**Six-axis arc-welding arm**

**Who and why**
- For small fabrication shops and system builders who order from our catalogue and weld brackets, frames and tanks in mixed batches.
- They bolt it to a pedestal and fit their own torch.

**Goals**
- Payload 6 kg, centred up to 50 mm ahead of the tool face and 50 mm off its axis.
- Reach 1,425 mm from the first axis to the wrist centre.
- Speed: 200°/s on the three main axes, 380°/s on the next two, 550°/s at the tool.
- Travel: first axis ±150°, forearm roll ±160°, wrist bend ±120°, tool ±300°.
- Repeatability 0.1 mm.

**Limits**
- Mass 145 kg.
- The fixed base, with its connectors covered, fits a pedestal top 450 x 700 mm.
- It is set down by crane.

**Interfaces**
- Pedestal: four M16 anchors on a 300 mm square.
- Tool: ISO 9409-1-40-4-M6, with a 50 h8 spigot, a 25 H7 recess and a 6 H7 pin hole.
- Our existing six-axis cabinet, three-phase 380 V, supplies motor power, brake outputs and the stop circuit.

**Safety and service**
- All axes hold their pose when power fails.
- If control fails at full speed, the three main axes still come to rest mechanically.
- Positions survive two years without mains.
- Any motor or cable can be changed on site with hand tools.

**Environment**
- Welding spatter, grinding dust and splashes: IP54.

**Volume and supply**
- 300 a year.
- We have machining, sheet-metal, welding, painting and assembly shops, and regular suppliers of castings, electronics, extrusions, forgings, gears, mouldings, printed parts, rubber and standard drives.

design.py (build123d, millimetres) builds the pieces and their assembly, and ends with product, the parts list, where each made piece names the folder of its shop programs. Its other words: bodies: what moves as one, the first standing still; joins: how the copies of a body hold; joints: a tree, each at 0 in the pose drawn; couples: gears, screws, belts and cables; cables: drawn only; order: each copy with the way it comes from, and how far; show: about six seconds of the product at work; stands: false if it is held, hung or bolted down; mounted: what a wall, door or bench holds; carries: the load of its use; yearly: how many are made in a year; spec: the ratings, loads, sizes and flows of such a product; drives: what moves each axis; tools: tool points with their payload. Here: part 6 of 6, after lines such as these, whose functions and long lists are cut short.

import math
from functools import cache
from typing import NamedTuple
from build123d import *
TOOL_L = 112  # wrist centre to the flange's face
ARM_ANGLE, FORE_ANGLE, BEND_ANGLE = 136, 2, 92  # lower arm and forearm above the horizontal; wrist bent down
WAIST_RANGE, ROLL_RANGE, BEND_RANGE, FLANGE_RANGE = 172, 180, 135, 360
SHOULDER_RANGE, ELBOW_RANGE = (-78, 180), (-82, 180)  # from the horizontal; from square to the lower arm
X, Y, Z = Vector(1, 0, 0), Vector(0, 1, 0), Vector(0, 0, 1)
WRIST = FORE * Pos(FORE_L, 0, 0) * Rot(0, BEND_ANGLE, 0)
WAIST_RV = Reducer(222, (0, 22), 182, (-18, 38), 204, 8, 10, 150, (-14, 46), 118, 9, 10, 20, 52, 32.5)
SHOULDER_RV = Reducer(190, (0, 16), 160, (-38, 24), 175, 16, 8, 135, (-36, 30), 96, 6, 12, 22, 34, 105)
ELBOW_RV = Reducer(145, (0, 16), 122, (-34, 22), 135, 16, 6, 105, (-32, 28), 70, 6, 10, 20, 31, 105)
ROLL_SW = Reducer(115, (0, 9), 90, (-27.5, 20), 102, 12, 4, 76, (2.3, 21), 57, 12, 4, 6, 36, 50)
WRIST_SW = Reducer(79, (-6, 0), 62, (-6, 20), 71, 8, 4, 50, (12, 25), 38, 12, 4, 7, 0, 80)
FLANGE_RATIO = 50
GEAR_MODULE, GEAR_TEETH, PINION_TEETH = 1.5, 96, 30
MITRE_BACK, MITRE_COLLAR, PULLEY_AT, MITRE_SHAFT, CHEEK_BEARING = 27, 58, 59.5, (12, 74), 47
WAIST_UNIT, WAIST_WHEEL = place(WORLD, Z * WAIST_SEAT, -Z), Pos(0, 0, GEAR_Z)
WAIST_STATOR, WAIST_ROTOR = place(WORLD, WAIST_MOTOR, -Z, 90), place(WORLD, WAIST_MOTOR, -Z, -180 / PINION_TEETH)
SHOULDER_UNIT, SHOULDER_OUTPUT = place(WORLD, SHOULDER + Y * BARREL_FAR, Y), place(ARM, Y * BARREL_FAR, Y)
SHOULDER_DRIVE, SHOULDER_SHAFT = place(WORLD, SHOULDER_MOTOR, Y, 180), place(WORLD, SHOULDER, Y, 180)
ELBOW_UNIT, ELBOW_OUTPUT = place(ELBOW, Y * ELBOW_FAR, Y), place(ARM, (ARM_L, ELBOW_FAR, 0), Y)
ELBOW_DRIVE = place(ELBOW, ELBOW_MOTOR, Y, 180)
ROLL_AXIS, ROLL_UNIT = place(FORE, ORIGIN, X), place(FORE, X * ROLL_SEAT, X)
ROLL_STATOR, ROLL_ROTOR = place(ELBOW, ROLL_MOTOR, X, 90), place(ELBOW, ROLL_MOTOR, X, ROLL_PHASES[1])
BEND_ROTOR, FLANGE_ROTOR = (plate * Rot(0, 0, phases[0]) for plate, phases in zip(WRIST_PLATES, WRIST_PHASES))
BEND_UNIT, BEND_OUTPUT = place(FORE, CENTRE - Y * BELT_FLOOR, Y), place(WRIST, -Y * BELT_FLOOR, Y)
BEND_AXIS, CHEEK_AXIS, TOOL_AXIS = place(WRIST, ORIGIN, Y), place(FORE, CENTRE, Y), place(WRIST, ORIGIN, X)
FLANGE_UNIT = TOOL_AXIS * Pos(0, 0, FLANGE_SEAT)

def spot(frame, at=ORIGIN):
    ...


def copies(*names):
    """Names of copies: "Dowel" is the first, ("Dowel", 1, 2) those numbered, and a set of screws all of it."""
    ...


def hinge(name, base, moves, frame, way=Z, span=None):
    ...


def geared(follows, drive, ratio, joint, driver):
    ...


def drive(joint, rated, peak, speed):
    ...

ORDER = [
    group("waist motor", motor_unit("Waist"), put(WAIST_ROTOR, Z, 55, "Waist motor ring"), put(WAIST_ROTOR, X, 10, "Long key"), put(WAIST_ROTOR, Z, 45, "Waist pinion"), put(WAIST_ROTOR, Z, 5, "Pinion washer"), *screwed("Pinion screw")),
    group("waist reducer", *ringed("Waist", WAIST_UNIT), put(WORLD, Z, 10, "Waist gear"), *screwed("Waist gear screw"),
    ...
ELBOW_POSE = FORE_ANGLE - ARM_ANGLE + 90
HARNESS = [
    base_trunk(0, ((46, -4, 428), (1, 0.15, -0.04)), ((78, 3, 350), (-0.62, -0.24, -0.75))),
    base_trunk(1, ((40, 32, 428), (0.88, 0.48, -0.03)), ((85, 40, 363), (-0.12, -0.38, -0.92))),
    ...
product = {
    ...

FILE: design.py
    # The controller stops the arm before it reaches the base or the floor; a range here is that of one axis alone
    "joints": [
        hinge("waist", "base", "turntable", WAIST_UNIT, -Z, (-WAIST_RANGE, WAIST_RANGE)),
        hinge("shoulder", "turntable", "lower arm", SHOULDER_UNIT, -Z, (a - ARM_ANGLE for a in SHOULDER_RANGE)),
        hinge("elbow", "lower arm", "elbow", ELBOW_UNIT, -Z, (a - ELBOW_POSE for a in ELBOW_RANGE)),
        hinge("roll", "elbow", "forearm", ROLL_UNIT, Z, (-ROLL_RANGE, ROLL_RANGE)),
        hinge("bend", "forearm", "wrist", CHEEK_AXIS, -Z, (BEND_ANGLE - BEND_RANGE, BEND_ANGLE + BEND_RANGE)),
        hinge("flange", "wrist", "flange", FLANGE_UNIT, Z, (-FLANGE_RANGE, FLANGE_RANGE)),
        hinge("waist gear", "turntable", "waist gear", WAIST_WHEEL),
        hinge("waist rotor", "turntable", "waist rotor", WAIST_ROTOR, -Z),
        hinge("shoulder rotor", "turntable", "shoulder rotor", SHOULDER_DRIVE, -Z),
        hinge("elbow rotor", "elbow", "elbow rotor", ELBOW_DRIVE, -Z),
        hinge("roll input", "elbow", "roll input", ROLL_UNIT),
        hinge("roll rotor", "elbow", "roll rotor", ROLL_ROTOR),
        hinge("bend input", "forearm", "bend input", BEND_UNIT, -Z),
        hinge("bend rotor", "forearm", "bend rotor", BEND_ROTOR),
        hinge("flange input", "wrist", "flange input", FLANGE_UNIT),
        hinge("cross shaft", "wrist", "cross shaft", BEND_AXIS * Pos(0, 0, CHEEK_BEARING)),
        hinge("flange rotor", "forearm", "flange rotor", FLANGE_ROTOR),
    ],
    "couples": [
        geared("waist gear", "waist", -WAIST_RV.ratio, "Waist", "output"),
        {"follows": "waist rotor", "drive": "waist gear", "ratio": -GEAR_TEETH / PINION_TEETH, "between": copies("Waist pinion", "Waist gear")},
        geared("shoulder rotor", "shoulder", SHOULDER_RV.ratio, "Shoulder", "output"),
        geared("elbow rotor", "elbow", -ELBOW_RV.ratio, "Elbow", "output"),
        geared("roll input", "roll", -ROLL_SW.ratio, "Roll", "output"),
        {"follows": "roll rotor", "drive": "roll input", "between": copies("Roll pulley", "Roll wheel"), "belt": "Roll belt-1"},
        geared("bend input", "bend", -WRIST_SW.ratio, "Bend", "output"),
        {"follows": "bend rotor", "drive": "bend input", "between": copies("Wrist pulley", "Wrist wheel"), "belt": "Bend belt-1"},
        geared("flange input", "flange", -FLANGE_RATIO, "Flange", "output"),
        # The flange's belt and mitre gears pass the bend axis, so bending the wrist turns the flange by a fiftieth and the controller takes that out. A couple has one driver
        {"follows": "cross shaft", "drive": "flange input", "ratio": -1, "between": copies(("Mitre gear", 1, 2))},
        {"follows": "flange rotor", "drive": "cross shaft", "between": copies(("Wrist pulley", 2), ("Wrist wheel", 2)), "belt": "Flange belt-1"},
    ],
    "drives": [drive("Waist", 390, 1000, 230), drive("Shoulder", 400, 1000, 230), drive("Elbow", 167, 410, 230), drive("Roll", 39, 98, 430), drive("Bend", 17, 43, 430), drive("Flange", 10, 30, 640) | {"with": "bend"}],
    "tools": [{"on": "Tool flange-1", "at": spot(WRIST, X * TOOL_L), "payload_kg": 6}],
    "carries": [{"on": ["Tool flange-1"], "newtons": 59}],
    # Rails, all from the controller's cabinet (3 x 380 V, 2.7 kVA), which holds the six servo amplifiers, the fuses and the two-channel stop circuit:
    #   motor phases, 200 V three-phase, one amplifier an axis, by the power socket (16 A a contact; two a phase for waist and shoulder) and the orange trunk, in thin-walled ETFE cores;
    #     peak: waist and shoulder 24 A for 1 s (8 A rated, 1.5 mm2), elbow 13 A (1 mm2), roll 8 A, bend and flange 3 A (0.5 mm2)
    #   brakes, 24 V DC, 3.3 A in all (0.9, 0.9, 0.5, 0.4, 0.3, 0.3 A), one output an axis, two cores in each orange motor lead
    #   encoders, 5 V DC, 0.9 A in all, and one RS-485 pair each, which also reports the motor's thermal protector, by the signal socket, the green trunk and the green leads
    #   encoder back-up, 3.4 V from two 3.6 V lithium cells in parallel, each behind a diode, and a 100 mA fuse: 0.15 mA, three years, by the red lead to the signal socket and on in the green trunk
    #   earth: from the power socket's earth contact by a green and yellow wire, 2.5 mm2, to its own stud, by a second one from the stud to a bare boss on the base, and by a core in each motor lead
    #     to the link that the motor is bolted to; the outer earth screw takes the welding cell's bond
    # Each motor has a 6-pole power plug (phases, earth, brake) and a 9-pole encoder plug (5 V, back-up, RS-485, screen) of its own. Waist and shoulder plug in at the waist's two blocks, as do the arm's
    # two trunks; these run in the conduit to the elbow's two blocks, where elbow, roll, bend and flange plug in. At its other end a trunk's cores are crimped straight to its block's contacts.
    # All cables are fitted finished and tested: the base's blocks pass the waist tube end-on before its liner goes in, and the arm trunks' plugs pass ports, glands and conduit.
    # The stop buttons on cabinet and pendant open both contactors: the amplifiers lose power and all six brakes close.
    "cables": HARNESS,
    "order": ORDER,
    "show": [
        {"move": {"waist": -35, "shoulder": -52, "elbow": 22, "roll": 25, "bend": 45, "flange": -180}, "seconds": 1.4},
        {"move": {"waist": -25, "shoulder": -72, "elbow": 34, "roll": 35, "bend": 52, "flange": -150}, "seconds": 0.7},
        {"move": {"waist": 25, "shoulder": -72, "elbow": 34, "roll": -35, "bend": 52, "flange": 200}, "seconds": 2.2, "steady": True},
        {"move": {"waist": 35, "shoulder": -45, "elbow": 30, "roll": -20, "bend": 20, "flange": 220}, "seconds": 0.7},
        {"move": {"waist": 0, "shoulder": 0, "elbow": 0, "roll": 0, "bend": 0, "flange": 0}, "seconds": 1.2},
    ],
    "stands": False,
    "mounted": ["Base-1"],
    "spec": {"grams": 145000, "ip": 54, "mates": [["Tool flange-1", "PCD 40"], ["Base-1", "holes 300"]]},
}
